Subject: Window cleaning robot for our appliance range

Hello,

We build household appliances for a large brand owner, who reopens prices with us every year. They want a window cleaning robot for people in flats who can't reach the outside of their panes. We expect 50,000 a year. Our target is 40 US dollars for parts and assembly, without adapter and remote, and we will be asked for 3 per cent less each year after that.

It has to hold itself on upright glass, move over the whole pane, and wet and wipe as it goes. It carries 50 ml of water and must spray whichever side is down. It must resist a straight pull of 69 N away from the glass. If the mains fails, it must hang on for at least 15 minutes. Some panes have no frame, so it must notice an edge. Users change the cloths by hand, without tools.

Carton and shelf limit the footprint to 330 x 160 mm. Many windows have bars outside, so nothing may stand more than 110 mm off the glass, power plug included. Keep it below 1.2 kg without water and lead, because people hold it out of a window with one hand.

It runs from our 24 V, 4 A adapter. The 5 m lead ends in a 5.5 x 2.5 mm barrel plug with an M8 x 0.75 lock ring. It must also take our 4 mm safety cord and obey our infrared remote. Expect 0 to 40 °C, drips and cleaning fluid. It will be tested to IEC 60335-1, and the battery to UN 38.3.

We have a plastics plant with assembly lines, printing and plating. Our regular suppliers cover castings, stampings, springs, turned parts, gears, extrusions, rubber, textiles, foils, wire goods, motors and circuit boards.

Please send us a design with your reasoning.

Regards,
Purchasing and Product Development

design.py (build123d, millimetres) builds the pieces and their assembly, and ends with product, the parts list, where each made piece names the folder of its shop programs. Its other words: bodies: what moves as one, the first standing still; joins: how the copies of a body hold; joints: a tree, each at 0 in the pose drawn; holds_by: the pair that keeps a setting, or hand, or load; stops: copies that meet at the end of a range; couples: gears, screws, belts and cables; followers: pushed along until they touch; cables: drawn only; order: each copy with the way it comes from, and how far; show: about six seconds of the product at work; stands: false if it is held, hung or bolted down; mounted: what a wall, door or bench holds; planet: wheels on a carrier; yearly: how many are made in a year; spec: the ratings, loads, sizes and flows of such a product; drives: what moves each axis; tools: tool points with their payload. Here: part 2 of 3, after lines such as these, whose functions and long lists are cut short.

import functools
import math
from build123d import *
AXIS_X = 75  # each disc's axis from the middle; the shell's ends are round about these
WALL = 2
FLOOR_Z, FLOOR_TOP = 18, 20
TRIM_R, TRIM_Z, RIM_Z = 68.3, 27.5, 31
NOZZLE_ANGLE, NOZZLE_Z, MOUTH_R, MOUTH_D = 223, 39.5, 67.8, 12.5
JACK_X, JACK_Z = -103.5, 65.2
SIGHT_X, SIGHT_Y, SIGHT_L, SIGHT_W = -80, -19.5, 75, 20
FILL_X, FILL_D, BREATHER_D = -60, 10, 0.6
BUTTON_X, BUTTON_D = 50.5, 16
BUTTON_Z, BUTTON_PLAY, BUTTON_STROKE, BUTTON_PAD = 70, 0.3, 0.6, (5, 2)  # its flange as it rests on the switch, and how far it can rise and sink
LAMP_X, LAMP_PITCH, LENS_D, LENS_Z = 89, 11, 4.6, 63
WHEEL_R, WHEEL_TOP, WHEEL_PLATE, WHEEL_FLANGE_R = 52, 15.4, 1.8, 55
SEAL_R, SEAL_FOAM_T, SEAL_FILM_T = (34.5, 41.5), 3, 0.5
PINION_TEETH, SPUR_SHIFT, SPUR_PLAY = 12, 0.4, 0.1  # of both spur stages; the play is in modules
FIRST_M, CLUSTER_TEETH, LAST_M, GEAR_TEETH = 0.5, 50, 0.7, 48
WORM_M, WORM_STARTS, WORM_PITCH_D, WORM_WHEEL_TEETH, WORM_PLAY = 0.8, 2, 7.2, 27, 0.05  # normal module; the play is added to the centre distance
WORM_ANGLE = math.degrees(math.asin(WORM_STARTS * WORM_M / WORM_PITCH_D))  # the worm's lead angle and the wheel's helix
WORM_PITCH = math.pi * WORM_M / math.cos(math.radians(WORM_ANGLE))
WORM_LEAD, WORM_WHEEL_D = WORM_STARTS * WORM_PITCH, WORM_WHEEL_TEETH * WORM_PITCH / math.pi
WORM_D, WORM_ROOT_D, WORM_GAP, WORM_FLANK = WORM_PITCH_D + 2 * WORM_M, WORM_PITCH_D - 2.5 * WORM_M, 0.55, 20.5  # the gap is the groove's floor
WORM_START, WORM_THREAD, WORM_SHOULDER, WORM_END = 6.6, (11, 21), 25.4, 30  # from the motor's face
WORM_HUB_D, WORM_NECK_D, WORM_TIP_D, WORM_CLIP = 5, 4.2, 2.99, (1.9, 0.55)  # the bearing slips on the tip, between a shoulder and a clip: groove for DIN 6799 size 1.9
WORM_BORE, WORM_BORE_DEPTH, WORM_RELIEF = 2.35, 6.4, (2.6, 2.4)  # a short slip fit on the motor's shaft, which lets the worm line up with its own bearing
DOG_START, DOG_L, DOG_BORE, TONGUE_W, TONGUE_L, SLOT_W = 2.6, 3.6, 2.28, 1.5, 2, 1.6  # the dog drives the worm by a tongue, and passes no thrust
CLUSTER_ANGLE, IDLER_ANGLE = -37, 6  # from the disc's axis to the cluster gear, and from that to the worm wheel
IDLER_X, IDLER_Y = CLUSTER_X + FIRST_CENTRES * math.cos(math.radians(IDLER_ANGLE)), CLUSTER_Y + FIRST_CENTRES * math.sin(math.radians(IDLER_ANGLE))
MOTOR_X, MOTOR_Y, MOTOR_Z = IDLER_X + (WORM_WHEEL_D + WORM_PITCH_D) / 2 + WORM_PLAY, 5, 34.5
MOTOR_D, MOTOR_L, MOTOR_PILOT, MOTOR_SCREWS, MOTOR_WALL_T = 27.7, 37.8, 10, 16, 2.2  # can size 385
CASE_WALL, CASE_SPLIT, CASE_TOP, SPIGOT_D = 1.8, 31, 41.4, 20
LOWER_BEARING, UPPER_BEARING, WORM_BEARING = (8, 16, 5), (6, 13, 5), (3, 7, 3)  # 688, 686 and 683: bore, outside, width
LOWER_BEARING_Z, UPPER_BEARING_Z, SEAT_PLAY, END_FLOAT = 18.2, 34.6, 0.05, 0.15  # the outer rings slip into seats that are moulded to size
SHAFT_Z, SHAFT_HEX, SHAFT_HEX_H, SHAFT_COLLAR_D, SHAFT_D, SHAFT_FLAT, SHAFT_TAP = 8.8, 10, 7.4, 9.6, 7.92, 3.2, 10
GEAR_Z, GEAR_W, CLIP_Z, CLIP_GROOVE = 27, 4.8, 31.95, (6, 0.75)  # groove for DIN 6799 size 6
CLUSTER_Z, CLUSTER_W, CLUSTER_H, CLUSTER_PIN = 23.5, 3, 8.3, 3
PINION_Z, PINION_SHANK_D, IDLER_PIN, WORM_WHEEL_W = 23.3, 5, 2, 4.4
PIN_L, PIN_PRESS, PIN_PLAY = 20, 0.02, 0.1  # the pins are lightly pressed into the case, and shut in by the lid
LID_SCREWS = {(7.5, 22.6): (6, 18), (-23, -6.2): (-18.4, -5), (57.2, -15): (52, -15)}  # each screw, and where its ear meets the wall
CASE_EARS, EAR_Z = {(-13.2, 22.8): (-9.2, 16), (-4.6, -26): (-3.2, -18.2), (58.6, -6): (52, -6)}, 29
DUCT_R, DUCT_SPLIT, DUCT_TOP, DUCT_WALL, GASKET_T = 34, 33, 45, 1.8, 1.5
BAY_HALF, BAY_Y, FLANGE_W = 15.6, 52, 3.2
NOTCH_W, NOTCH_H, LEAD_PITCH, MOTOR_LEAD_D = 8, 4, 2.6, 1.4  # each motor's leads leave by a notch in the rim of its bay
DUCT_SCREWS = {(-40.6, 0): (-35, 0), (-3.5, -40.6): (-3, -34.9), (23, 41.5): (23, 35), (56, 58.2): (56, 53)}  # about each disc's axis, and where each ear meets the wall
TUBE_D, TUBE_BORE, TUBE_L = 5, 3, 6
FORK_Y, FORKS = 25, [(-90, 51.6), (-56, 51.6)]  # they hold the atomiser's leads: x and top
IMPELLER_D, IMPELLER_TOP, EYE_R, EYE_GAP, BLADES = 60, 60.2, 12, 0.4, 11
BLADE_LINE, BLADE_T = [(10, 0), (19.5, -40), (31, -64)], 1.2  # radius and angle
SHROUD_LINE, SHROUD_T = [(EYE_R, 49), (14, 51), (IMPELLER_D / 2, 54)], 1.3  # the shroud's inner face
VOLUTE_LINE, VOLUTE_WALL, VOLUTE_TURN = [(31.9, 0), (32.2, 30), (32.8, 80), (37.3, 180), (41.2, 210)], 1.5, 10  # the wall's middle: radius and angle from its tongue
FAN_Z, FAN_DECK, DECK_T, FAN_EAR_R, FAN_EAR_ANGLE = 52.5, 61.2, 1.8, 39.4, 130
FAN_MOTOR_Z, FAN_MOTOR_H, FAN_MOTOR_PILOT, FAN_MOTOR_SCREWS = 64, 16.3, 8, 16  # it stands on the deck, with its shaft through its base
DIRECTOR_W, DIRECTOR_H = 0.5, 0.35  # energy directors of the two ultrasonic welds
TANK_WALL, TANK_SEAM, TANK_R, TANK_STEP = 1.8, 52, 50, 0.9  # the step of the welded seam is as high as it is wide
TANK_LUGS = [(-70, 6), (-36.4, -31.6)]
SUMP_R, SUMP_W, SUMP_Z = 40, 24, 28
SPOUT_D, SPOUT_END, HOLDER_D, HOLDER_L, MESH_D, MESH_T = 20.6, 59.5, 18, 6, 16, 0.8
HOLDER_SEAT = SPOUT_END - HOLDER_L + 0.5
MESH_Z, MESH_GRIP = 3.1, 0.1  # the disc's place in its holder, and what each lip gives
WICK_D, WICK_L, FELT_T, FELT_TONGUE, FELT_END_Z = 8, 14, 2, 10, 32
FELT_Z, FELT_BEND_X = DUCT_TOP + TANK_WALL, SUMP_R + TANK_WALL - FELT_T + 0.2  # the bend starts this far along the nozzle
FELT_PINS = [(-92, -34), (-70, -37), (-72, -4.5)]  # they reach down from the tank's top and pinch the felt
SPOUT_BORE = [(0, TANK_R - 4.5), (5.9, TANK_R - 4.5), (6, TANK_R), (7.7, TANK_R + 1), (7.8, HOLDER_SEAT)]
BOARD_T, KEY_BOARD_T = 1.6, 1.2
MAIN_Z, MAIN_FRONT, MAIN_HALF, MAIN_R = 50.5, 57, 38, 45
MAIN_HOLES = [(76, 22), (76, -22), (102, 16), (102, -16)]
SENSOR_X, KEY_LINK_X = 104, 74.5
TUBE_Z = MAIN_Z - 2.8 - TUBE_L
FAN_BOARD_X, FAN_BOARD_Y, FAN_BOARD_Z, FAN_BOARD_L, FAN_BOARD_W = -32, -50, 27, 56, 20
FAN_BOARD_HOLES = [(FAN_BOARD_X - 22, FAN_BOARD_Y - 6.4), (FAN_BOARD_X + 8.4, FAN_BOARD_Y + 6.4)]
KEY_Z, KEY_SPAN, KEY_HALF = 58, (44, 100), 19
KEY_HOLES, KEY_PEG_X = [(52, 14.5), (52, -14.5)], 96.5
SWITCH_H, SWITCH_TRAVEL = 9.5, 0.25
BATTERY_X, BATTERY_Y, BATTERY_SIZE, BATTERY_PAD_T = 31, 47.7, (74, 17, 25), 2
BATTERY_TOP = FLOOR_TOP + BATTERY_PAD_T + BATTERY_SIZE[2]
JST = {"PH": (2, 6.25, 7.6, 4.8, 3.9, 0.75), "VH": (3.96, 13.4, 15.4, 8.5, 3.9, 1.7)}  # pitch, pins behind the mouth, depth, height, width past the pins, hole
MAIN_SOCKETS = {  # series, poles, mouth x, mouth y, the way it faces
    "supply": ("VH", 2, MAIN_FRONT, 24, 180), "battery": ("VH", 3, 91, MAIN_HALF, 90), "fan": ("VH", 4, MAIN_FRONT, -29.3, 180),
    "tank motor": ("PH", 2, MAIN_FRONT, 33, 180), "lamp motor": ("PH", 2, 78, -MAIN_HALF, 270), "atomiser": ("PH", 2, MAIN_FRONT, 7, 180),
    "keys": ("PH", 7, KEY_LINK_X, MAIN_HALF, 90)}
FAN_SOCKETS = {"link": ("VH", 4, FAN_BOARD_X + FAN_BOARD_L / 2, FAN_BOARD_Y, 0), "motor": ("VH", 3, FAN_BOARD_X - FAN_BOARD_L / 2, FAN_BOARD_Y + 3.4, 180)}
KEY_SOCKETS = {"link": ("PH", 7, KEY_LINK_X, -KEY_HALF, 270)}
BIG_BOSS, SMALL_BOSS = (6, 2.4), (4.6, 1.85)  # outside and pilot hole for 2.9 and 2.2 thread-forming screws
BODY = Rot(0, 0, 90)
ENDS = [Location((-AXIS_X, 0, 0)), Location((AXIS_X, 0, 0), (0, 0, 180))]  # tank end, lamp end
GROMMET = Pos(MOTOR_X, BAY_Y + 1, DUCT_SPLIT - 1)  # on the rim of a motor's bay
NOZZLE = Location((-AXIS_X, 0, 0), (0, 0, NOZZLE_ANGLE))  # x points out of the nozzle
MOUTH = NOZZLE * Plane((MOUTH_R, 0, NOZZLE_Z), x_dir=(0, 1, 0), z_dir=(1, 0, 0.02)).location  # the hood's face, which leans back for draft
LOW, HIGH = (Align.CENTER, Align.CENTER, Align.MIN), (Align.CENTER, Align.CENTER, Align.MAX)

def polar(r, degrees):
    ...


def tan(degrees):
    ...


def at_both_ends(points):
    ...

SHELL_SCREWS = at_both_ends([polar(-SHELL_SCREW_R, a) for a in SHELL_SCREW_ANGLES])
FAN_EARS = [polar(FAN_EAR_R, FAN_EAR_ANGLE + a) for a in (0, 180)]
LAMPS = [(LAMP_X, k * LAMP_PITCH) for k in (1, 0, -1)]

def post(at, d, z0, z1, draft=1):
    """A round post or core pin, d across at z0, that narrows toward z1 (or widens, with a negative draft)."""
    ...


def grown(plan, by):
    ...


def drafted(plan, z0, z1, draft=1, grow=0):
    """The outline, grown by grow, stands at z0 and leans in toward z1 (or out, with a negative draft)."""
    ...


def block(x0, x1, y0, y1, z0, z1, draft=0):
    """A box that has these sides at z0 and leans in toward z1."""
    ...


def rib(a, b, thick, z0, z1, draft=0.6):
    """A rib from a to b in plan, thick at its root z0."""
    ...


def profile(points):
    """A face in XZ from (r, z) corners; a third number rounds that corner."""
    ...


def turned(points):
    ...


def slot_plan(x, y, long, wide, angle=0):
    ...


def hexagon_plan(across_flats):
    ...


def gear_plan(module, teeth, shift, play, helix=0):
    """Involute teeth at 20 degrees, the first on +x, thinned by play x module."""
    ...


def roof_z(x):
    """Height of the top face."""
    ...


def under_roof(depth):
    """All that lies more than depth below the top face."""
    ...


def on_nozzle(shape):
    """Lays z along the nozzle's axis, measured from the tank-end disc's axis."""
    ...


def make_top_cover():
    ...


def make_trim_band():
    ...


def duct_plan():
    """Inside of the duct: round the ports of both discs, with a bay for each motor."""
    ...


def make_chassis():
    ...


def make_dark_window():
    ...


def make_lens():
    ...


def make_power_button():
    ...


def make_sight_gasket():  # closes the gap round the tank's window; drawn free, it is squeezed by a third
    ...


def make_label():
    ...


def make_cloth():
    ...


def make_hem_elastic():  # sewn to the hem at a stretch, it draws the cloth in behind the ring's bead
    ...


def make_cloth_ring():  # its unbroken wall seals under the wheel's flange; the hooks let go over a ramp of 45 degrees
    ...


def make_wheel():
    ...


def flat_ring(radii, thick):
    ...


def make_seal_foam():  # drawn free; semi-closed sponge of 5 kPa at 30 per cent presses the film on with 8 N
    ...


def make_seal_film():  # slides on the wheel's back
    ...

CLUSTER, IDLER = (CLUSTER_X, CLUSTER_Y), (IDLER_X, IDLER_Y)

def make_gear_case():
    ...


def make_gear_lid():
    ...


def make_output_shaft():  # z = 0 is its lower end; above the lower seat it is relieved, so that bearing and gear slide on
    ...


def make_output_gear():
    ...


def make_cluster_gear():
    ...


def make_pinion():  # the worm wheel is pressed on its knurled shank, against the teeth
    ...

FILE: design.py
def worm_wheel_blank():
    bore, r, half = PINION_SHANK_D / 2 - 0.04, WORM_WHEEL_D / 2 + WORM_M, WORM_WHEEL_W / 2
    face = [(bore, half), (4.8, half), (5, half - 1.2), (8.1, half - 1.2), (8.3, half), (r, half)]
    return turned(face + [(x, -z) for x, z in face[::-1]])


@functools.cache
def make_worm_wheel():  # z = 0 is its middle; right-handed helical teeth that match the worm's lead
    twist = math.degrees(WORM_WHEEL_W * tan(WORM_ANGLE) / (WORM_WHEEL_D / 2))
    foot = Location((0, 0, -WORM_WHEEL_W / 2), (0, 0, -twist / 2)) * gear_plan(WORM_M, WORM_WHEEL_TEETH, 0, SPUR_PLAY, WORM_ANGLE)
    with BuildPart() as wheel:
        add(Solid.extrude_linear_with_rotation(foot, (0, 0, 0), (0, 0, WORM_WHEEL_W), twist))
        add(post((0, 0), WORM_WHEEL_D - 4, -WORM_WHEEL_W, WORM_WHEEL_W, 0) - worm_wheel_blank(), mode=Mode.SUBTRACT)
    return wheel.part


WORM_GROOVE_Z = WORM_SHOULDER + WORM_BEARING[2] + SEAT_PLAY


@functools.cache
def make_worm():  # z = 0 is the motor's face; right-handed
    hub, neck, tip, root, bore = WORM_HUB_D / 2, WORM_NECK_D / 2, WORM_TIP_D / 2, WORM_ROOT_D / 2, WORM_BORE / 2
    flare, bottom, step = (WORM_D / 2 + 0.1 - root) * tan(WORM_FLANK), WORM_START + WORM_BORE_DEPTH, WORM_START + WORM_RELIEF[1]
    section = profile([(root, -WORM_GAP / 2), (WORM_D / 2 + 0.1, -WORM_GAP / 2 - flare), (WORM_D / 2 + 0.1, WORM_GAP / 2 + flare), (root, WORM_GAP / 2)])
    groove = Solid.sweep(section, Wire([Edge.make_helix(WORM_LEAD, WORM_LEAD, root)]), is_frenet=True)
    with BuildPart() as worm:
        add(turned([(WORM_RELIEF[0] / 2, WORM_START), (hub, WORM_START), (hub, WORM_THREAD[0]), (WORM_D / 2, WORM_THREAD[0]), (WORM_D / 2, WORM_THREAD[1]), (neck, WORM_THREAD[1]),
                    (neck, WORM_SHOULDER), (tip, WORM_SHOULDER), (tip, WORM_GROOVE_Z), (WORM_CLIP[0] / 2, WORM_GROOVE_Z), (WORM_CLIP[0] / 2, WORM_GROOVE_Z + WORM_CLIP[1]),
                    (tip, WORM_GROOVE_Z + WORM_CLIP[1]), (tip, WORM_END - 0.3), (tip - 0.3, WORM_END), (0, WORM_END), (0, bottom + 1.2), (1.1, bottom + 0.54), (1.1, bottom), (bore, bottom),
                    (bore, step + 0.08), (WORM_RELIEF[0] / 2, step)]))
        add(block(-hub, hub, -SLOT_W / 2, SLOT_W / 2, WORM_START, WORM_START + TONGUE_L), mode=Mode.SUBTRACT)
        for pitches in range(2, 9):
            add(Pos(0, 0, pitches * WORM_PITCH) * groove, mode=Mode.SUBTRACT, clean=False)
    return worm.part


def make_worm_dog():  # z = 0 is the motor's face
    r, shoulder = WORM_HUB_D / 2, DOG_START + DOG_L
    with BuildPart() as dog:
        add(turned([(DOG_BORE / 2 + 0.3, DOG_START), (r, DOG_START), (r, shoulder + TONGUE_L), (DOG_BORE / 2, shoulder + TONGUE_L), (DOG_BORE / 2, DOG_START + 0.3)]))
        with Locations((0, TONGUE_W / 2 + r, shoulder), (0, -TONGUE_W / 2 - r, shoulder)):
            Box(3 * r, 2 * r, TONGUE_L, align=LOW, mode=Mode.SUBTRACT)
    return dog.part


# ================================================================ duct and fan
def make_duct_gasket():  # drawn free; it is squeezed by a third
    with BuildPart() as gasket:
        extrude(grown(duct_plan(), 2.9), amount=GASKET_T)
        extrude(grown(duct_plan(), -0.6), amount=GASKET_T, mode=Mode.SUBTRACT)
    return gasket.part


@functools.cache
def spiral(inset=0):
    """The middle of one wall of the volute, from its tongue to its diffuser's mouth, or a line inset from it."""
    points = [polar(r - inset, a + VOLUTE_TURN) for r, a in VOLUTE_LINE]
    with BuildLine() as line:
        arc = TangentArc(*points[:2], tangent=polar(1, VOLUTE_TURN + 89))
        for point in points[2:]:
            arc = TangentArc(arc @ 1, point, tangent=arc % 1)
    return line.wire()


@functools.cache
def volute_plan(inset=0):
    """The volute's outline, along both spirals and across their mouths."""
    arcs = spiral(inset).order_edges()[1:]
    half = [*arcs, Edge.make_line(arcs[-1] @ 1, -(arcs[0] @ 0))]
    return Face(Wire(half + [edge.rotate(Axis.Z, 180) for edge in half]))


def make_fan_gasket():  # it lines the volute's floor; drawn free, it is squeezed by a third under the walls
    with BuildPart() as gasket:
        extrude(grown(volute_plan(), 1.7), amount=GASKET_T, dir=(0, 0, 1))
        Cylinder(IMPELLER_D / 2 + 0.8, GASKET_T, align=LOW, mode=Mode.SUBTRACT)
    return gasket.part


@functools.cache
def duct_form(inset):
    """The duct cover's outer body (inset 0), or what lies inset within it: a tub with a hump over each motor and a dished seat for the fan."""
    grow = DUCT_WALL - inset
    with BuildPart() as hump:
        with BuildSketch(Plane.XZ):
            with Locations((MOTOR_X, MOTOR_Z)):
                Circle(MOTOR_D / 2 + 0.8 + grow)
        extrude(amount=-BAY_Y)
        add(block(0, 70, MOTOR_Y - 0.8 - grow, MOTOR_Y + MOTOR_L + 0.8 + grow, DUCT_TOP - 3, 55, 2), mode=Mode.INTERSECT)
    with BuildPart() as seat:
        add(drafted(volute_plan(0.6), FAN_Z - 1 - inset, DUCT_TOP - 3, -1, 2 - inset))
        add(Pos(0, 0, -1.1 * inset) * turned([(0, DUCT_TOP - 3), (9, DUCT_TOP - 3), (IMPELLER_D / 2 + 3.3, FAN_Z + 0.3), (0, FAN_Z + 0.3)]), mode=Mode.SUBTRACT)
    with BuildPart() as form:
        add(drafted(duct_plan(), DUCT_SPLIT - inset, DUCT_TOP - inset, 1, grow))
        add([seat.part] + [end * hump.part for end in ENDS])
    return form.part


@functools.cache
def make_duct_cover():
    flange_top, deck = DUCT_SPLIT + 2, DUCT_TOP - 1
    small = [(p, MAIN_Z) for p in MAIN_HOLES] + [(p, TANK_SEAM - 1.6) for p in TANK_LUGS]
    with BuildPart() as cover:
        add(duct_form(0))
        add(drafted(duct_plan(), DUCT_SPLIT, flange_top, 0, FLANGE_W))
        for ear, foot in zip(at_both_ends(DUCT_SCREWS), at_both_ends(DUCT_SCREWS.values())):
            add([post(ear, 7, DUCT_SPLIT, flange_top, 0), rib(ear, foot, 6.8, DUCT_SPLIT, flange_top, 0)])
        for r, top in ((EYE_R - EYE_GAP - 1.2, 47.4), (EYE_R + SHROUD_T + EYE_GAP, 48)):  # the shroud's collar runs between these two lips
            add(turned([(r, deck), (r + 1.2, deck), (r + 1.15, top), (r + 0.05, top)]))
        add([post(p, BIG_BOSS[0], FAN_DECK + 1, deck, -0.6) for p in FAN_EARS] + [post(p, SMALL_BOSS[0], top, deck, -1) for p, top in small])
        add([rib((x - 2, FORK_Y + y), (x + 2, FORK_Y + y), 1.4, top - 7, top) for x, top in FORKS for y in (-1.48, 1.48)])
        add([duct_form(DUCT_WALL), post((0, 0), 2 * (EYE_R - EYE_GAP - 1.2), deck - 2, DUCT_TOP + 1, 0)], mode=Mode.SUBTRACT)
        # A cup with a lead-in and a floor takes the pressure sensor's tube
        add([post((SENSOR_X, 0), TUBE_D + 2.6, deck, z, 1) for z in (TUBE_Z - 1.3, DUCT_TOP + 2)])
        add([post((SENSOR_X, 0), d, DUCT_TOP + 2, z, draft) for d, z, draft in ((TUBE_D - 0.3, TUBE_Z, 0), (TUBE_D + 0.9, DUCT_TOP + 1, 40), (1.6, TUBE_Z - 2, 0))], mode=Mode.SUBTRACT)
        add([post(p, 3.2, DUCT_SPLIT, flange_top, 0) for p in at_both_ends(DUCT_SCREWS)], mode=Mode.SUBTRACT)
        add([post(p, BIG_BOSS[1], FAN_DECK + 1, FAN_Z, 0.55) for p in FAN_EARS] + [post(p, SMALL_BOSS[1], top, DUCT_TOP - 0.5, 0.55) for p, top in small], mode=Mode.SUBTRACT)
    return cover.part


def make_pressure_tube():  # squeezed by a fifth between the sensor's port and its cup, and held between the sensor and the cup's floor
    return flat_ring((TUBE_BORE / 2, TUBE_D / 2), TUBE_L)


def make_lead_grommet():  # z = 0 is the duct's rim; the leads are pressed into its open grooves from above, and the duct's gasket closes these; drawn free
    half, groove = NOTCH_W / 2 + 0.2, MOTOR_LEAD_D - 0.2
    with BuildPart() as grommet:
        add(block(-half, half, -1.5, 1.5, 0, -NOTCH_H - 0.2, 6))
        add([block(-half - 1, half + 1, y, y + 1.3, 0, -NOTCH_H - 1.2, 1) for y in (-2.2, 0.9)])  # a flange on each side of the wall
        with BuildSketch(Plane.XZ):
            with GridLocations(LEAD_PITCH, 0, 2, 1):
                SlotOverall(2 * MOTOR_LEAD_D, groove, rotation=90)
        extrude(amount=3, both=True, mode=Mode.SUBTRACT)
    return grommet.part


@functools.cache
def make_fan_housing():  # a deck that carries the motor, and under it the two walls of the volute
    with BuildPart() as housing:
        add(drafted(volute_plan(), FAN_DECK, FAN_DECK + DECK_T, 2, VOLUTE_WALL / 2 + 0.25))
        with PolarLocations(0, 2):
            add(drafted(Face(spiral().offset_2d(VOLUTE_WALL / 2)), FAN_DECK, FAN_Z, 0.7))
        for ear in FAN_EARS:
            add([post(ear, 8.6, FAN_DECK, FAN_MOTOR_Z), rib(ear, tuple(0.8 * v for v in ear), 8.4, FAN_DECK, FAN_MOTOR_Z, 1)])
        add(post((0, 0), 28, FAN_DECK + 1, FAN_MOTOR_Z, 30))
        add([post(p, BIG_BOSS[0] + 0.1, FAN_DECK, FAN_DECK + 1, 0) for p in FAN_EARS] + [post(p, 3.2, FAN_DECK, FAN_DECK + 4, 0) for p in FAN_EARS], mode=Mode.SUBTRACT)
        with Locations(Plane((0, 0, FAN_DECK), x_dir=(1, 0, 0), z_dir=(0, 0, -1))):
            Hole(FAN_MOTOR_PILOT / 2 + 0.05, depth=3)
            with PolarLocations(FAN_MOTOR_SCREWS / 2, 4):
                CounterSinkHole(1.6, 3.4, depth=3, counter_sink_angle=90)
    return housing.part


IMPELLER_HUB_Z, IMPELLER_PLATE = 55.5, 1.6


@functools.cache
def make_impeller():  # turns anticlockwise seen from the cover; once welded it is balanced to G6.3 by shaving the back plate's rim
    r, under = IMPELLER_D / 2, IMPELLER_TOP - IMPELLER_PLATE
    with BuildSketch() as blade:
        with BuildLine():
            ThreePointArc(*[polar(*p) for p in BLADE_LINE])
        trace(line_width=BLADE_T)
    with BuildPart() as impeller:
        with PolarLocations(0, BLADES):
            add(drafted(blade.sketch, under + 0.5, 48, 0.55))
        # The blades' edges lie on the shroud and step into its eye, which centres it
        add(turned([(10.3, under + 0.5), (10.5, 48.2), (EYE_R - 0.05, 48.2), (EYE_R - 0.05, SHROUD_LINE[0][1]), *SHROUD_LINE[:2], (r - 0.1, SHROUD_LINE[2][1] - 0.02), (r, under + 0.5)]),
            mode=Mode.INTERSECT)
        add(turned([(2.8, IMPELLER_TOP), (2.48, IMPELLER_TOP - 0.4), (2.53, IMPELLER_HUB_Z), (4.8, IMPELLER_HUB_Z), (5.2, under, 1.5), (r, under), (r, IMPELLER_TOP)]))
        add(blade_directors())
    return impeller.part


def blade_directors():
    """The ridge that each blade's edge has as moulded, and that melts into the shroud."""
    (r1, z1), (r2, z2) = SHROUD_LINE[1:]
    line, sections = Edge.make_three_point_arc(*[polar(*p) for p in BLADE_LINE]), []
    for at, way in ((line @ t, line % t) for t in (0.27, 0.4, 0.53, 0.66, 0.79, 0.92)):
        at, side = at + (0, 0, z1 + (at.length - r1) * (z2 - z1) / (r2 - r1)), way.cross(Vector(0, 0, 0.6 * DIRECTOR_W))
        sections.append(Wire.make_polygon([at + side + (0, 0, 0.07), at - (0, 0, DIRECTOR_H), at - side + (0, 0, 0.07)]))
    return [Rot(0, 0, k * 360 / BLADES) * Solid.make_loft(sections) for k in range(BLADES)]


def make_impeller_shroud():
    (r0, z0), (r1, z1), (r2, z2) = SHROUD_LINE
    with BuildPart() as shroud:
        add(turned([(r0 - 0.04, DUCT_TOP + 0.6), (r0, z0), (r1, z1), (r2, z2), (r2, z2 - SHROUD_T), (r1 + 0.6, z1 - 1.2), (r0 + SHROUD_T + 0.05, z0 - 0.5), (r0 + SHROUD_T, DUCT_TOP + 0.6)]))
    return shroud.part


# ================================================================ tank and sprayer
@functools.cache
def tank_plan():
    """The tank's outside at its seam: it fills the near half of its end, clear of jack, fan and grip."""
    with BuildSketch() as plan:
        with Locations((-AXIS_X, 0)):
            Circle(TANK_R)
        Polygon((-130, -7), (-130, -42), (-74, -48), (-40, -33), (-40, 1), (-86, 1), (-94, -7), align=None, mode=Mode.INTERSECT)
        fillet(plan.vertices(), 4)
    return plan.sketch


def sump(inset):
    with BuildSketch() as plan:
        Circle(TANK_R - 0.4)
        Circle(SUMP_R, mode=Mode.SUBTRACT)
        with Locations((SUMP_R, 0)):
            Rectangle(SUMP_R, SUMP_W, mode=Mode.INTERSECT)
        fillet(plan.vertices(), 2.5)
    return NOZZLE * drafted(plan.sketch, DUCT_TOP + TANK_WALL + 0.5, SUMP_Z + inset, 1, -inset)


@functools.cache
def make_tank_base():
    with BuildPart() as base:
        add([drafted(tank_plan(), TANK_SEAM, DUCT_TOP), sump(0)])
        add(drafted(tank_plan(), TANK_SEAM, TANK_SEAM + TANK_STEP, 0, -TANK_STEP - 0.05))
        add(on_nozzle(post((0, 0), SPOUT_D + 0.3, TANK_R - 3.2, SPOUT_END, 0.6)))
        for (x, y), (dx, dy) in zip(TANK_LUGS, ((0, -6), (-5.5, 2))):
            add([post((x, y), 6, TANK_SEAM, TANK_SEAM - 1.6, 0), rib((x, y), (x + dx, y + dy), 5.8, TANK_SEAM, TANK_SEAM - 1.6, 0)])
        add([drafted(tank_plan(), TANK_SEAM + 1, DUCT_TOP + TANK_WALL, 1, -TANK_WALL), sump(TANK_WALL)], mode=Mode.SUBTRACT)
        add(on_nozzle(turned([*SPOUT_BORE, (HOLDER_D / 2 - 0.05, HOLDER_SEAT), (HOLDER_D / 2, SPOUT_END - 0.4), (HOLDER_D / 2 + 0.3, SPOUT_END), (0, SPOUT_END)])), mode=Mode.SUBTRACT)
        add([post(p, 2.5, TANK_SEAM - 2, TANK_SEAM, 0) for p in TANK_LUGS], mode=Mode.SUBTRACT)
        add(tank_director())
    return base.part


def tank_director():
    """The ridge that the base's step has as moulded, and that melts into the top; the horn bears on the floor's rim, under the wall."""
    z, inset, lean = TANK_SEAM + TANK_STEP, TANK_STEP + 0.2, math.degrees(math.atan(0.45 * DIRECTOR_W / DIRECTOR_H))
    return drafted(tank_plan(), z, z + DIRECTOR_H, lean, -inset) - drafted(tank_plan(), z, z + DIRECTOR_H, -lean, -inset - DIRECTOR_W)


def felt_plan():
    with BuildSketch() as plan:
        add(grown(tank_plan(), -TANK_WALL - 0.4))
        add(NOZZLE * Pos(FELT_BEND_X - 1, 0) * Rectangle(30, 100, align=(Align.MIN, Align.CENTER), mode=Mode.PRIVATE), mode=Mode.SUBTRACT)
        add(NOZZLE * Pos(FELT_BEND_X, 0) * Rectangle(5, FELT_TONGUE, align=(Align.MAX, Align.CENTER), mode=Mode.PRIVATE))
    return plan.sketch


def make_wick_felt():  # it covers the tank's floor and hangs into the sump, so that water reaches the wick whichever side is down
    with BuildPart() as felt:
        extrude(Pos(0, 0, FELT_Z) * felt_plan(), amount=FELT_T, dir=(0, 0, 1))
        with BuildSketch(Plane(NOZZLE * Plane.XZ.location)):
            with BuildLine():
                bend = CenterArc((FELT_BEND_X, FELT_Z - FELT_T), 1.5 * FELT_T, 0, 90)
                Line(bend @ 0, ((bend @ 0).X, FELT_END_Z))
            trace(line_width=FELT_T)
        extrude(amount=FELT_TONGUE / 2, both=True)
    return felt.part


@functools.cache
def tank_dome(inset):
    """The tank top's outer body (inset 0), or what lies inset within it; the sight window rises flush with the cover from a shoulder for its gasket."""
    with BuildPart() as dome:
        add(drafted(tank_plan(), TANK_SEAM - inset, 82, 1, -inset) & under_roof(WALL + 1 + inset))
        add(drafted(slot_plan(SIGHT_X, SIGHT_Y, SIGHT_L, SIGHT_W), 56, 82, 0.6, 0.12 - inset) & under_roof(inset))
    return dome.part


@functools.cache
def make_tank_top():
    at = (FILL_X, SIGHT_Y)
    with BuildPart() as top:
        add(tank_dome(0))
        add([tank_dome(TANK_WALL), drafted(tank_plan(), TANK_SEAM, TANK_SEAM + TANK_STEP, 0, -TANK_STEP)], mode=Mode.SUBTRACT)
        add([post(p, 1.8, FELT_Z + 0.8 * FELT_T, 82, -0.6) & under_roof(WALL + 2) for p in FELT_PINS])
        add(post(at, FILL_D + 2.8, roof_z(FILL_X) - 5, 82, -1) & under_roof(0.7))  # filler neck
        add(post(at, FILL_D, roof_z(FILL_X) - 5, 82, 0.6), mode=Mode.SUBTRACT)
    return top.part


def make_fill_plug():
    at, neck = (FILL_X, SIGHT_Y), roof_z(FILL_X) - 5
    with BuildPart() as tab:
        add(drafted(slot_plan(-45, SIGHT_Y, 14, 8.5), 60, 90, 0))
        add(under_roof(-2.8), mode=Mode.INTERSECT)
        fillet([e for e in tab.edges() if e.bounding_box().min.Z > 61], 1)
    with BuildPart() as plug:
        add(drafted(slot_plan(FILL_X - 1.5, SIGHT_Y, 35, 17.5), 60, 90, 0))
        add(under_roof(-1.8), mode=Mode.INTERSECT)
        fillet([e for e in plug.edges() if e.bounding_box().min.Z > 61], 1)
        add(tab.part)
        add(under_roof(0), mode=Mode.SUBTRACT)
        add(post(at, FILL_D + 0.6, neck, 85, 0) & under_roof(-0.5))  # hollow stopper, drawn free, whose bead catches under the neck
        add(Pos(*at) * turned([(0, neck - 1.8), (FILL_D / 2 - 0.5, neck - 1.8), (FILL_D / 2 + 0.75, neck - 0.4), (FILL_D / 2 + 0.75, neck), (0, neck)]))
        add(post(at, FILL_D - 3.6, neck - 2, 85, 1) & under_roof(0), mode=Mode.SUBTRACT)
        add(post(at, BREATHER_D, neck, 85, 0), mode=Mode.SUBTRACT)  # lets air in as the water leaves
    return plug.part


def make_atomiser_holder():  # z along the nozzle, from its seat in the spout; drawn free, it is squeezed by a quarter round the disc
    r, grip, back, front = HOLDER_D / 2 + 0.3, WICK_D / 2 - 0.2, MESH_Z + MESH_GRIP, MESH_Z + MESH_T - MESH_GRIP
    with BuildPart() as holder:
        add(turned([(grip + 0.5, 0), (r - 0.6, 0), (r, 0.8), (r, HOLDER_L), (5, HOLDER_L), (5, front), (MESH_D / 2, front), (MESH_D / 2, back), (grip, back), (grip, 0.8)]))
        add(block(4, 7.8, -1.1, 1.1, front, HOLDER_L), mode=Mode.SUBTRACT)  # way for the two leads
    return holder.part


GUARD_FOOT = SPOUT_END - MOUTH_R  # it presses 0.5 into the holder, which keeps mist out of the shell


def make_nozzle_guard():  # z = 0 is the hood's face
    r = MOUTH_D / 2 - 0.1
    with BuildPart() as guard:
        add(turned([(4.2, GUARD_FOOT), (r - 0.3, GUARD_FOOT), (r - 0.1, -4), (r + 0.6, -2.5), (r + 0.6, -2.1), (r, -2.05), (r, 0), (7.4, 0), (7.4, 0.4), (6.9, 0.9), (5.4, 0.9), (5.1, 0.5)]))
    return guard.part


# ================================================================ boards
def socket_place(socket, z):
    return Location((socket[2], socket[3], z), (0, 0, socket[4]))


def socket_pins(socket):
    """Where a socket's pins stand, pin 1 first."""
    pitch, back = JST[socket[0]][:2]
    return [tuple((socket_place(socket, 0) * Pos(-back, (k - (socket[1] - 1) / 2) * pitch)).position)[:2] for k in range(socket[1])]


def bare_board(plan, thick, holes, sockets):
    with BuildPart() as board:
        extrude(plan, amount=thick)
        add([post(p, d, 0, thick, 0) for p, d in holes + [(p, JST[s[0]][5]) for s in sockets.values() for p in socket_pins(s)]], mode=Mode.SUBTRACT)
    return board.part


def make_main_board():
    with BuildSketch() as plan:
        with Locations((AXIS_X, 0)):
            Circle(MAIN_R)
        with Locations((MAIN_FRONT, 0)):
            Rectangle(2 * MAIN_R, 2 * MAIN_HALF, align=(Align.MIN, Align.CENTER), mode=Mode.INTERSECT)
    return bare_board(plan.sketch, BOARD_T, [(p, 2.4) for p in MAIN_HOLES], MAIN_SOCKETS)


def make_fan_board():
    with BuildSketch() as plan:
        with Locations((FAN_BOARD_X, FAN_BOARD_Y)):
            RectangleRounded(FAN_BOARD_L, FAN_BOARD_W, 1.5)
    return bare_board(plan.sketch, BOARD_T, [(p, 2.4) for p in FAN_BOARD_HOLES], FAN_SOCKETS)


def make_key_board():
    with BuildSketch() as plan:
        with Locations((sum(KEY_SPAN) / 2, 0)):
            RectangleRounded(KEY_SPAN[1] - KEY_SPAN[0], 2 * KEY_HALF, 3)
    return bare_board(plan.sketch, KEY_BOARD_T, [(p, 2.4) for p in KEY_HOLES] + [((KEY_PEG_X, 0), 2.2)], KEY_SOCKETS)


def make_battery_pad():  # foam tape, sticky on both faces; the upper one keeps its top liner, and is drawn free under the cover's ribs
    with BuildPart() as pad:
        with BuildSketch():
            RectangleRounded(BATTERY_SIZE[0] - 4, BATTERY_SIZE[1] - 1, 2)
        extrude(amount=BATTERY_PAD_T)
    return pad.part


# ================================================================ bought parts
def make_screw(d, long, head_d, head_h, pointed):
    """Pan head with a cross recess."""
    tip = [(0, -long), (0.1 * d, -long), (d / 2, 0.8 * d - long)] if pointed else [(0, -long), (0.39 * d, -long), (d / 2, 0.12 * d - long)]
    with BuildPart() as screw:
        add(turned([*tip, (d / 2, 0), (head_d / 2, 0), (head_d / 2, head_h, 0.55 * head_h), (0, head_h)]))
        with Locations((0, 0, head_h)):
            for angle in (0, 90):
                Box(0.5 * head_d, 0.12 * head_d, head_h, rotation=(0, 0, angle), mode=Mode.SUBTRACT)
    return screw.part


def make_countersunk_screw():  # ISO 10642 M3 x 6
    with BuildPart() as screw:
        add(turned([(0, -6), (1.2, -6), (1.5, -5.7), (1.5, -1.86), (3.36, 0), (0, 0)]))
        extrude(hexagon_plan(2), amount=-1.3, mode=Mode.SUBTRACT)
    return screw.part


def make_wave_washer():  # DIN 137 M3, drawn flat
    return flat_ring((1.6, 3.5), 0.5)


def make_button_pad():  # self-adhesive rubber
    d, thick = BUTTON_PAD
    return turned([(0, -thick), (d / 2 - 0.4, -thick), (d / 2, 0), (0, 0)])


def make_lock_nut():  # ISO 7040 M5
    with BuildPart() as nut:
        extrude(hexagon_plan(8), amount=4.7)
        add(turned([(0, 4.7), (3.75, 4.7), (3.75, 6.2, 0.6), (0, 6.2)]))
        add(post((0, 0), 5, 0, 6.2, 0), mode=Mode.SUBTRACT)
    return nut.part


def make_bearing_rings(bore, outside, width):
    split = (bore + (outside - bore) * 0.32) / 2
    inner = turned([(bore / 2, 0), (split, 0), (split, width), (bore / 2, width)])
    outer = turned([(split + 0.22, 0), (outside / 2 - 0.3, 0), (outside / 2, 0.3), (outside / 2, width - 0.3), (outside / 2 - 0.3, width), (split + 0.22, width)])
    return inner, outer


def make_pin(d):  # ISO 2338
    return turned([(0, 0), (0.4 * d, 0), (d / 2, d / 10), (d / 2, PIN_L - d / 10), (0.4 * d, PIN_L), (0, PIN_L)])


def make_clip(groove, outside, thick, gap):  # DIN 6799
    with BuildPart() as clip:
        with BuildSketch():
            Circle(outside / 2)
            Circle(groove / 2, mode=Mode.SUBTRACT)
            Rectangle(outside, gap, align=(Align.MIN, Align.CENTER), mode=Mode.SUBTRACT)
        extrude(amount=thick)
    return clip.part


def make_drive_motor():  # can size 385: pilot 10, two M2.5 at 16
    with BuildPart() as motor:
        add(turned([(1.17, -3), (1.17, 2), (MOTOR_PILOT / 2, 2), (MOTOR_PILOT / 2, 0), (MOTOR_D / 2, 0, 0.9), (MOTOR_D / 2, 5.5 - MOTOR_L), (MOTOR_D / 2 - 0.5, 5.5 - MOTOR_L),
                    (MOTOR_D / 2 - 0.5, -MOTOR_L), (5, -MOTOR_L), (5, -MOTOR_L - 2.5), (0, -MOTOR_L - 2.5), (0, -3)]))
        with Locations((-9.1, 0, -MOTOR_L), (9.1, 0, -MOTOR_L)):
            Box(0.4, 2.8, 5, align=HIGH)
        with GridLocations(MOTOR_SCREWS, 0, 2, 1):
            Cylinder(1.25, 6, mode=Mode.SUBTRACT)
    return motor.part


def make_drive_motor_shaft():
    return turned([(0, -2.9), (1.15, -2.9), (1.15, 11.8), (0.95, 12), (0, 12)])


def make_fan_motor_base():  # pilot 8, four M3 on a 16 circle
    with BuildPart() as base:
        with BuildSketch():
            Circle(12.45)
            with PolarLocations(12.45, 4, 45):
                Circle(4.2, mode=Mode.SUBTRACT)
            with PolarLocations(FAN_MOTOR_SCREWS / 2, 4):
                Circle(1.5, mode=Mode.SUBTRACT)
        extrude(amount=3.5)
        add([post((0, 0), 9.2, 0, FAN_MOTOR_H - 2, 0), post((0, 0), FAN_MOTOR_PILOT, 0, -2, 0)])  # tube with two ball bearings
        add(post((0, 0), 5.2, -2, FAN_MOTOR_H, 0), mode=Mode.SUBTRACT)
    return base.part


def make_fan_motor_windings():
    with BuildPart() as stator:
        with Locations((0, 0, 9)):
            Cylinder(11.5, 6)
            Cylinder(10.5, 10)
            Cylinder(4.6, 12, mode=Mode.SUBTRACT)
            with PolarLocations(9.7, 9):
                Box(6.9, 0.9, 12, mode=Mode.SUBTRACT)
    return stator.part


def make_fan_motor_bell():  # with its shaft, which has a collar and an M5 end
    h, collar = FAN_MOTOR_H, IMPELLER_TOP - FAN_MOTOR_Z
    with BuildPart() as bell:
        add(turned([(0, collar - 12.5), (2, collar - 12.5), (2.5, collar - 12), (2.5, collar), (3.75, collar), (3.75, -2.3), (2.5, -2.3), (2.5, h - 1.5), (11.75, h - 1.5), (11.75, 4), (14.5, 4),
                    (14.5, h - 0.6), (13.9, h), (0, h)]))
        with Locations((0, 0, h - 0.75)):
            with PolarLocations(8.8, 6, 30):
                Box(5.2, 5, 2, mode=Mode.SUBTRACT)
    return bell.part


def make_atomiser():  # steel mesh disc 16 across with its piezo ring
    return turned([(0, 0), (MESH_D / 2, 0), (MESH_D / 2, MESH_T), (3.9, MESH_T), (3.9, 0.2), (0, 0.2)])


def make_wick():  # the felt's tongue presses it on the back of the mesh
    return turned([(0, 0), (WICK_D / 2, 0), (WICK_D / 2, -WICK_L), (0, -WICK_L)])


def make_battery():
    with BuildPart() as pack:
        Box(*BATTERY_SIZE, align=LOW)
        fillet(pack.edges().filter_by(Axis.X), 2)
    return pack.part


def make_jack():  # barrel socket 5.5 x 2.5 with an M8 x 0.75 neck; z = 0 is the cover's outside; its tags lie in glue-lined shrink sleeves
    with BuildPart() as jack:
        add(turned([(0, -11), (4, -11), (4, -4.1), (5.5, -4.1), (5.5, -2.1), (4, -2.1), (4, 6.1), (3.6, 6.5), (2.8, 6.5), (2.8, -3.5), (1.2, -3.5), (1.2, 4.5, 0.9), (0, 4.5)]))
        with Locations((-2.2, 0, -11), (2.2, 0, -11)):
            Box(0.5, 2.4, 4.5, align=HIGH)
    return jack.part


def make_jack_nut():
    with BuildPart() as nut:
        extrude(hexagon_plan(11), amount=2.2)
        add(turned([(4, 0), (6.4, 0), (6.4, 1.7), (5.4, 2.2), (4, 2.2)]), mode=Mode.INTERSECT)
    return nut.part


PLUG_TOP, PLUG_REACH, PLUG_TURN = 26, 26.5, 10  # over the jack's seat; toward the tank end


def make_plug_ring():  # knurled lock ring, M8 x 0.75
    with BuildPart() as ring:
        add(turned([(4, 2.4), (5.5, 2.4), (5.9, 2.8), (5.9, 8.6), (5.5, 9), (3, 9), (3, 7.6), (4, 7.6)]))
        with Locations((0, 0, 5.7)):
            with PolarLocations(6, 24):
                Box(0.55, 0.55, 4.4, rotation=(0, 0, 45), mode=Mode.SUBTRACT)
    return ring.part


def make_power_plug():  # moulded right-angle plug with a 5.5 x 2.5 barrel
    z = PLUG_TOP - 5
    with BuildPart() as plug:
        add(turned([(1.25, -3), (2.75, -3), (2.75, 6.5), (3.8, 6.5), (3.8, 7.5), (2.9, 7.5), (2.9, 9.1), (5.7, 9.1, 0.5), (5.7, 12.5, 0.5), (5, 12.5), (5, PLUG_TOP, 3), (0, PLUG_TOP),
            (0, 5), (1.25, 5)]))
        with Locations((-8.5, 0, z)):
            Box(17, 9, 9.4)
        fillet([e for e in plug.edges().filter_by(Axis.X) if e.length > 8], 1.6)
        with Locations(Plane((-17, 0, z), z_dir=(-1, 0, 0))):
            add(turned([(0, 0), (3.9, 0), *[(3.8 - 0.25 * k - deep, 2.2 * k + dz) for k in range(4) for deep, dz in ((0, 1.4), (0.7, 1.4), (0.7, 2.2), (0.1, 2.2))],
                (2.8, PLUG_REACH - 17), (0, PLUG_REACH - 17)]))
    return plug.part


@functools.cache
def make_connector(series, poles):
    """JST side-entry header with its keyed plug in it; the mouth faces +x."""
    pitch, back, deep, high, past, hole = JST[series]
    half = ((poles - 1) * pitch + past) / 2
    with BuildPart() as connector:
        add([block(-deep, 0, -half, half, 0, high), block(0, 2, 0.5 - half, half - 0.5, 0.5, high - 0.5), block(1.2, 2, -half, half, 0.5, high)])
        add(block(-3, 0, -0.5 * pitch, 0.5 * pitch, high - 0.5, high), mode=Mode.SUBTRACT)
        with Locations(*[(-back, (k - (poles - 1) / 2) * pitch) for k in range(poles)]):
            Cylinder(hole / 2 - 0.05, 3.2, align=HIGH)
    return connector.part

def make_pressure_sensor():  # XGZP6859D, port down; z = 0 is the board's underside
    with BuildPart() as sensor:
        Box(7, 7, 2.8, align=HIGH)
        with GridLocations(8.2, 2.54, 2, 3):
            Box(1.4, 0.8, 0.4, align=HIGH)
        add(turned([(0.5, -2.8), (0.5, -7.8), (1.3, -7.8), (1.55, -7.2), (1.55, -2.8)]))
    return sensor.part


def make_switch():  # tactile, 6 x 6
    with BuildPart() as switch:
        Box(6, 6, 3.5, align=LOW)
        with GridLocations(7.4, 4.5, 2, 2):
            Box(1.6, 0.7, 0.3, align=LOW)
        add(post((0, 0), 3.7, 2.7 - SWITCH_TRAVEL, 3.5, 0), mode=Mode.SUBTRACT)
    return switch.part


def make_switch_plunger():
    return turned([(0, 2.7), (1.75, 2.7), (1.75, SWITCH_H - 0.15), (1.6, SWITCH_H), (0, SWITCH_H)])


# ================================================================ places
DISC_TURN = CLUSTER_ANGLE + 180 / GEAR_TEETH  # a gap of the gear faces the cluster's pinion
CLUSTER_TURN = CLUSTER_ANGLE + 180
IDLER_TURN = IDLER_ANGLE + 180 + 180 / PINION_TEETH - (CLUSTER_TURN - IDLER_ANGLE) * CLUSTER_TEETH / PINION_TEETH
TOOTH_OFFSET = math.radians((IDLER_TURN + 180 / WORM_WHEEL_TEETH) % (360 / WORM_WHEEL_TEETH) - 180 / WORM_WHEEL_TEETH) * WORM_WHEEL_D / 2
WORM_TURN = 180 - 360 * (MOTOR_Y - IDLER_Y - TOOTH_OFFSET) / WORM_LEAD  # its groove meets that tooth
DRIVES = [BODY * end for end in ENDS]
DISCS = [drive * Rot(0, 0, DISC_TURN) for drive in DRIVES]
CLUSTERS = [drive * Location((*CLUSTER, CLUSTER_Z), (0, 0, CLUSTER_TURN)) for drive in DRIVES]
IDLERS = [drive * Location((*IDLER, PINION_Z), (0, 0, IDLER_TURN)) for drive in DRIVES]
MOTORS = [drive * Location((MOTOR_X, MOTOR_Y, MOTOR_Z), (90, 0, 0)) for drive in DRIVES]
WORMS = [motor * Rot(0, 0, WORM_TURN) for motor in MOTORS]
FLIP = Rot(180, 0, 0)
FAN_MOTOR = BODY * Pos(0, 0, FAN_MOTOR_Z)
JACK = BODY * Pos(JACK_X, 0, JACK_Z)
MAIN_TOP, FAN_BOARD_TOP, KEY_TOP = MAIN_Z + BOARD_T, FAN_BOARD_Z + BOARD_T, KEY_Z + KEY_BOARD_T

if __name__ == "__main__":
    big_screw, small_screw = make_screw(2.9, 9.5, 5.5, 2.4, True), make_screw(2.2, 6.5, 4.2, 1.83, True)
    motor_screw, wheel_screw, fan_screw = make_screw(2.5, 5, 5, 2.1, False), make_screw(3, 8, 5.6, 2.4, False), make_countersunk_screw()
    lower_inner, lower_outer = make_bearing_rings(*LOWER_BEARING)
    upper_inner, upper_outer = make_bearing_rings(*UPPER_BEARING)
    worm_inner, worm_outer = make_bearing_rings(*WORM_BEARING)
    cloth, ring, wheel, shaft, lens = make_cloth(), make_cloth_ring(), make_wheel(), make_output_shaft(), make_lens()
    foam, film, grommet, motor = make_seal_foam(), make_seal_film(), make_lead_grommet(), make_drive_motor()
    assembly = Compound(children=[
        BODY * make_chassis(),  # Chassis-1
        BODY * make_top_cover(),  # Top cover-1
        BODY * make_trim_band(),  # Trim band-1
        BODY * make_dark_window(),  # Dark window-1
        BODY * Pos(*LAMPS[0], LENS_Z) * lens,  # Blue lens-1
        BODY * Pos(*LAMPS[1], LENS_Z) * lens,  # Red lens-1
        BODY * Pos(*LAMPS[2], LENS_Z) * lens,  # Yellow lens-1
        BODY * make_power_button(),  # Power button-1
        BODY * Pos(BUTTON_X, 0, KEY_TOP + SWITCH_H + BUTTON_PAD[1]) * make_button_pad(),  # Button pad-1
        BODY * make_label(),  # Label-1
        *[disc * cloth for disc in DISCS],  # Cloth
        *[disc * make_hem_elastic() for disc in DISCS],  # Hem elastic
        *[disc * ring for disc in DISCS],  # Cloth ring
        *[disc * wheel for disc in DISCS],  # Wheel
        *[disc * Pos(0, 0, SHAFT_Z - 2.3) * make_wave_washer() for disc in DISCS],  # Wheel washer
        *[disc * Pos(0, 0, SHAFT_Z - 2.3) * FLIP * wheel_screw for disc in DISCS],  # Wheel screw
        *[drive * Pos(0, 0, WHEEL_TOP) * film for drive in DRIVES],  # Seal film
        *[drive * Pos(0, 0, WHEEL_TOP + SEAL_FILM_T) * foam for drive in DRIVES],  # Seal foam
        *[drive * make_gear_case() for drive in DRIVES],  # Gear case
        *[drive * make_gear_lid() for drive in DRIVES],  # Gear lid
        *[disc * Pos(0, 0, SHAFT_Z) * shaft for disc in DISCS],  # Output shaft
        *[disc * Pos(0, 0, GEAR_Z) * make_output_gear() for disc in DISCS],  # Output gear
        *[disc * Pos(0, 0, CLIP_Z) * make_clip(CLIP_GROOVE[0], 12, 0.7, 5.3) for disc in DISCS],  # Shaft clip
        *[drive * Pos(0, 0, LOWER_BEARING_Z) * lower_inner for drive in DRIVES],  # Lower bearing inner ring
        *[drive * Pos(0, 0, LOWER_BEARING_Z) * lower_outer for drive in DRIVES],  # Lower bearing outer ring
        *[drive * Pos(0, 0, UPPER_BEARING_Z) * upper_inner for drive in DRIVES],  # Upper bearing inner ring
        *[drive * Pos(0, 0, UPPER_BEARING_Z) * upper_outer for drive in DRIVES],  # Upper bearing outer ring
        *[drive * Pos(*CLUSTER, FLOOR_TOP) * make_pin(CLUSTER_PIN) for drive in DRIVES],  # Cluster pin
        *[cluster * make_cluster_gear() for cluster in CLUSTERS],  # Cluster gear
        *[drive * Pos(*IDLER, FLOOR_TOP) * make_pin(IDLER_PIN) for drive in DRIVES],  # Idler pin
        *[idler * make_pinion() for idler in IDLERS],  # Pinion
        *[idler * Pos(0, 0, MOTOR_Z - PINION_Z) * make_worm_wheel() for idler in IDLERS],  # Worm wheel
        *[place * motor for place in MOTORS],  # Drive motor
        *[place * make_drive_motor_shaft() for place in MOTORS],  # Drive motor shaft
        *[place * make_worm_dog() for place in WORMS],  # Worm dog
        *[place * make_worm() for place in WORMS],  # Worm
        *[place * Pos(0, 0, WORM_SHOULDER) * worm_inner for place in MOTORS],  # Worm bearing inner ring
        *[place * Pos(0, 0, WORM_SHOULDER) * worm_outer for place in MOTORS],  # Worm bearing outer ring
        *[place * Pos(0, 0, WORM_GROOVE_Z) * make_clip(WORM_CLIP[0], 4.5, 0.5, 1.64) for place in MOTORS],  # Worm clip
        *[place * Pos(way * MOTOR_SCREWS / 2, 0, MOTOR_WALL_T + 0.08) * motor_screw for place in MOTORS for way in (-1, 1)],  # Motor screw
        *[BODY * Pos(*p, CASE_SPLIT + 2.6) * big_screw for p in at_both_ends(LID_SCREWS)],  # Lid screw
        *[BODY * Pos(*p, CASE_SPLIT) * big_screw for p in at_both_ends(CASE_EARS)],  # Drive screw
        BODY * Pos(0, 0, DUCT_SPLIT - GASKET_T) * make_duct_gasket(),  # Duct gasket-1
        BODY * make_duct_cover(),  # Duct cover-1
        *[BODY * Pos(*p, DUCT_SPLIT + 2) * big_screw for p in at_both_ends(DUCT_SCREWS)],  # Duct screw
        *[drive * GROMMET * grommet for drive in DRIVES],  # Lead grommet
        BODY * Pos(SENSOR_X, 0, TUBE_Z) * make_pressure_tube(),  # Pressure tube-1
        BODY * Pos(0, 0, FAN_Z - GASKET_T) * make_fan_gasket(),  # Fan gasket-1
        BODY * make_fan_housing(),  # Fan housing-1
        FAN_MOTOR * make_fan_motor_base(),  # Fan motor base-1
        FAN_MOTOR * make_fan_motor_windings(),  # Fan motor windings-1
        FAN_MOTOR * make_fan_motor_bell(),  # Fan motor bell-1
        *[BODY * Pos(*polar(FAN_MOTOR_SCREWS / 2, a), FAN_DECK + 0.04) * FLIP * fan_screw for a in range(0, 360, 90)],  # Fan motor screw
        BODY * make_impeller(),  # Impeller-1
        BODY * make_impeller_shroud(),  # Impeller shroud-1
        BODY * Pos(0, 0, IMPELLER_HUB_Z) * FLIP * make_lock_nut(),  # Impeller nut-1
        *[BODY * Pos(*p, FAN_MOTOR_Z) * big_screw for p in FAN_EARS],  # Fan screw
        BODY * make_tank_base(),  # Tank base-1
        BODY * make_wick_felt(),  # Wick felt-1
        BODY * make_tank_top(),  # Tank top-1
        BODY * make_sight_gasket(),  # Sight gasket-1
        *[BODY * Pos(*p, TANK_SEAM) * small_screw for p in TANK_LUGS],  # Tank screw
        BODY * make_fill_plug(),  # Fill plug-1
        BODY * on_nozzle(Pos(0, 0, HOLDER_SEAT) * Rot(0, 0, 180)) * make_atomiser_holder(),  # Atomiser holder-1
        BODY * on_nozzle(Pos(0, 0, HOLDER_SEAT + MESH_Z)) * make_atomiser(),  # Atomiser-1
        BODY * on_nozzle(Pos(0, 0, HOLDER_SEAT + MESH_Z)) * make_wick(),  # Wick-1
        BODY * MOUTH * make_nozzle_guard(),  # Nozzle guard-1
        *[BODY * Pos(BATTERY_X, BATTERY_Y, z) * make_battery_pad() for z in (FLOOR_TOP, BATTERY_TOP)],  # Battery pad
        BODY * Pos(BATTERY_X, BATTERY_Y, FLOOR_TOP + BATTERY_PAD_T) * make_battery(),  # Battery-1
        BODY * Pos(0, 0, MAIN_Z) * make_main_board(),  # Main board-1
        BODY * Pos(SENSOR_X, 0, MAIN_Z) * make_pressure_sensor(),  # Pressure sensor-1
        BODY * Pos(0, 0, FAN_BOARD_Z) * make_fan_board(),  # Fan board-1
        BODY * Pos(0, 0, KEY_Z) * make_key_board(),  # Key board-1
        BODY * Pos(BUTTON_X, 0, KEY_TOP) * make_switch(),  # Switch-1
        BODY * Pos(BUTTON_X, 0, KEY_TOP) * make_switch_plunger(),  # Switch plunger-1
        *[BODY * Pos(*p, MAIN_TOP) * small_screw for p in MAIN_HOLES],  # Main board screw
        *[BODY * Pos(*p, FAN_BOARD_TOP) * small_screw for p in FAN_BOARD_HOLES],  # Fan board screw
        *[BODY * Pos(*p, KEY_Z) * FLIP * small_screw for p in KEY_HOLES],  # Key board screw
        BODY * socket_place(MAIN_SOCKETS["supply"], MAIN_TOP) * make_connector("VH", 2),  # Supply connector-1
        BODY * socket_place(MAIN_SOCKETS["battery"], MAIN_TOP) * make_connector("VH", 3),  # Battery connector-1
        *[BODY * socket_place(MAIN_SOCKETS[n], MAIN_TOP) * make_connector("PH", 2) for n in ("tank motor", "lamp motor")],  # Motor connector
        BODY * socket_place(MAIN_SOCKETS["atomiser"], MAIN_TOP) * make_connector("PH", 2),  # Atomiser connector-1
        BODY * socket_place(MAIN_SOCKETS["fan"], MAIN_TOP) * make_connector("VH", 4),  # Fan link connector-1
        BODY * socket_place(FAN_SOCKETS["link"], FAN_BOARD_TOP) * make_connector("VH", 4),  # Fan link connector-2
        BODY * socket_place(FAN_SOCKETS["motor"], FAN_BOARD_TOP) * make_connector("VH", 3),  # Fan motor connector-1
        BODY * socket_place(MAIN_SOCKETS["keys"], MAIN_TOP) * make_connector("PH", 7),  # Key link connector-1
        BODY * socket_place(KEY_SOCKETS["link"], KEY_TOP) * make_connector("PH", 7),  # Key link connector-2
        JACK * make_jack(),  # Power jack-1
        JACK * make_jack_nut(),  # Jack nut-1
        JACK * make_plug_ring(),  # Plug ring-1
        JACK * Rot(0, 0, PLUG_TURN) * make_power_plug(),  # Power plug-1
        *[BODY * Pos(*p, RIM_Z - WALL) * FLIP * big_screw for p in SHELL_SCREWS],  # Shell screw
    ])


# ================================================================ product
def made(folder, material, finish, **more):
    return {"folder": folder, "material": material, "finish": finish, **more}


def bought(name, material, finish, grams, **more):
    return {"bought": name, "material": material, "finish": finish, "grams": grams, **more}


def thread(male, d, pitch, start, end):
    return {"male": male, "d": d, "pitch": pitch, "from": start, "to": end}


def copies(name, first, last):
    return [f"{name}-{k}" for k in range(first, last + 1)]


def spot(place, *point):
    return list((place * Pos(*point)).position)


def heading(place, *way):
    return list((place * Pos(*way)).position - place.position)


def lead(d, colours, *corners):
    """Wires side by side along these corners of the body's frame, each corner bent to four diameters."""
    corners, stations = [Vector(spot(BODY, *c)) for c in corners], []
    for before, corner, after in zip(corners, corners[1:], corners[2:]):
        into, out = (corner - before).normalized(), (after - corner).normalized()
        flat = math.hypot(*tuple(into.cross(out))[:2]) < 0.9 * into.cross(out).length
        run = (4 + flat * (len(colours) - 1) / 2) * d * tan(into.get_angle(out) / 2)
        stations += [(corner - into * run, into), (corner + out * run, out)]
    stations = [(corners[0], (corners[1] - corners[0]).normalized()), *stations, (corners[-1], (corners[-1] - corners[-2]).normalized())]
    sides, side = [], Vector(heading(BODY, 1, 0, 0))
    for _, way in stations:
        level = Vector(0, 0, 1).cross(way)
        side = level.normalized() * math.copysign(1, level.dot(side) or 1) if level.length > 0.2 else side
        sides.append(side)
    return [{"d": d, "finish": f"{colour} rubber", "through": [["body", list(p + s * (k - (len(colours) - 1) / 2) * 1.05 * d), list(way)] for (p, way),
        s in zip(stations, sides)]} for k, colour in enumerate(colours)]


def plug_end(socket, top, out=2):
    """The point out in front of a socket's mouth, at the height of its wires."""
    return spot(socket_place(socket, top), out, 0, JST[socket[0]][3] / 2)


def motor_leads(end, *onward):
    """From both terminals of a drive motor out through its grommet, up the wall of the shell, and on to the main board."""
    wires, behind, z = [], MOTOR_Y + MOTOR_L + 3.5, DUCT_SPLIT - 1 - MOTOR_LEAD_D / 2
    for way, colour in ((1, "red"), (-1, "black")):
        x, aside = MOTOR_X + way * LEAD_PITCH / 2, heading(end, way * 0.75, 0, 0)[0]
        start = [(MOTOR_X + way * 9.1, behind, MOTOR_Z), (x, behind, z), (x, BAY_Y + 8.4, z), (x, BAY_Y + 8.4, 39.4), (x, BAY_Y + 1.2 + aside, 51.2 - 1.6 * aside)]
        wires += lead(MOTOR_LEAD_D, [colour], *[spot(end, *p) for p in start], *[(a + aside * u, b + aside * v, c) for (a, b, c), (u, v) in onward])
    return wires


def drive_steps(k):
    n = lambda name: f"{name}-{k}"
    rings = lambda place: [n(f"{place} bearing outer ring"), n(f"{place} bearing inner ring")]
    back = heading(DRIVES[k - 1], 0, 1, 0)
    front = [-v for v in back]
    return [  # each bearing goes on its shaft first, and then slips into its seat
        {"group": n("motor"), "steps": [{"put": [n("Drive motor"), n("Drive motor shaft")]}, {"put": [n("Worm dog")], "from": front, "travel": 12}]},
        {"group": n("worm"), "steps": [{"put": [n("Worm")]}, {"put": rings("Worm"), "from": front, "travel": 6},
            {"put": [n("Worm clip")], "from": heading(MOTORS[k - 1], -1, 0, 0), "travel": 6}]},
        {"group": n("idler"), "steps": [{"put": [n("Pinion")]}, {"put": [n("Worm wheel")], "from": UP, "travel": 8}]},
        {"group": n("spindle"), "steps": [
            {"put": [n("Output shaft")]},
            {"put": rings("Lower"), "from": UP, "travel": 25},
            {"put": [n("Output gear")], "from": UP, "travel": 20},
            {"put": [n("Shaft clip")], "from": heading(DISCS[k - 1], -1, 0, 0), "travel": 12},
            {"put": rings("Upper"), "from": UP, "travel": 8}]},
        {"group": n("drive"), "steps": [
            {"put": [n("Gear case")]},
            {"put": [n("Cluster pin"), n("Idler pin")], "from": UP, "travel": 25},
            {"put": [n("Cluster gear")], "from": UP, "travel": 20},
            {"put": ["@" + n("worm")], "from": UP, "travel": 14},
            {"put": ["@" + n("motor")], "from": back, "travel": 16},
            {"put": copies("Motor screw", 2 * k - 1, 2 * k), "from": front, "travel": 35},
            {"put": ["@" + n("idler")], "from": UP, "travel": 20, "lead": math.pi * WORM_WHEEL_D / tan(WORM_ANGLE), "at": spot(IDLERS[k - 1], 0, 0, 0)},
            {"put": ["@" + n("spindle")], "from": UP, "travel": 35},
            {"put": [n("Gear lid")], "from": UP, "travel": 14},
            {"put": copies("Lid screw", 3 * k - 2, 3 * k), "from": UP, "travel": 20}]}]


def drive_joins(k):
    n = lambda name: f"{name}-{k}"
    return [[n(a), n(b), how] for a, b, how in (
        ("Worm dog", "Drive motor shaft", "press"), ("Worm wheel", "Pinion", "press"), ("Cluster pin", "Gear case", "press"), ("Idler pin", "Gear case", "press"),
        # The output shaft's journals are k6, and drawn at their nominal size
        ("Lower bearing inner ring", "Output shaft", "press"), ("Upper bearing inner ring", "Output shaft", "press"),
        ("Shaft clip", "Output shaft", "snap"), ("Worm clip", "Worm", "snap"), ("Cloth ring", "Wheel", "snap"), ("Hem elastic", "Cloth", "sew"),
        ("Seal film", "Seal foam", "glue"))] + [[n("Seal foam"), "Chassis-1", "glue"], [n("Lead grommet"), "Chassis-1", "press"]]


def worm_copies(k):
    return [f"{name}-{k}" for name in ("Worm", "Worm dog", "Drive motor shaft", "Worm bearing inner ring", "Worm clip")]


def disc_copies(k):
    return [f"{name}-{k}" for name in ("Wheel", "Cloth ring", "Cloth", "Hem elastic", "Wheel washer", "Wheel screw", "Output shaft", "Output gear", "Shaft clip", "Lower bearing inner ring", "Upper bearing inner ring")]


def put_in(steps):
    """Every copy that these steps put in."""
    return [c for step in steps for c in put_in(step.get("steps", [])) + step.get("put", []) if c[0] != "@"]


UP, DOWN, OUT = [0, 0, 1], [0, 0, -1], heading(BODY * NOZZLE, 1, 0, 0)
DRIVE_MOTOR, FAN_MOTOR_NAME = "small brushed DC motor 385, 24 V, 9000 rpm", "brushless suction fan motor, outer rotor 29 x 16, 9 slots, 6 poles, 24 V, 45 W, 1900 KV, shaft 5"
SWITCH, JACK_NAME = "tactile switch 6 x 6 x 9.5, surface mount, 5 N", "DC barrel socket, panel 5.5 x 2.5, M8 x 0.75, 24 V 5 A"
PLUG_NAME = "DC lead 24 V 5 A with right-angle screw-lock plug 5.5 x 2.5"
MAIN_CONNECTORS = ["Supply connector-1", "Battery connector-1", "Motor connector-1", "Motor connector-2", "Atomiser connector-1", "Fan link connector-1", "Key link connector-1"]
FAN_CONNECTORS = ["Fan link connector-2", "Fan motor connector-1"]
LENSES = ["Blue lens-1", "Red lens-1", "Yellow lens-1"]
ORDER = [
    {"put": ["Chassis-1"]},
    *drive_steps(1), {"put": ["@drive-1"], "from": UP, "travel": 30},
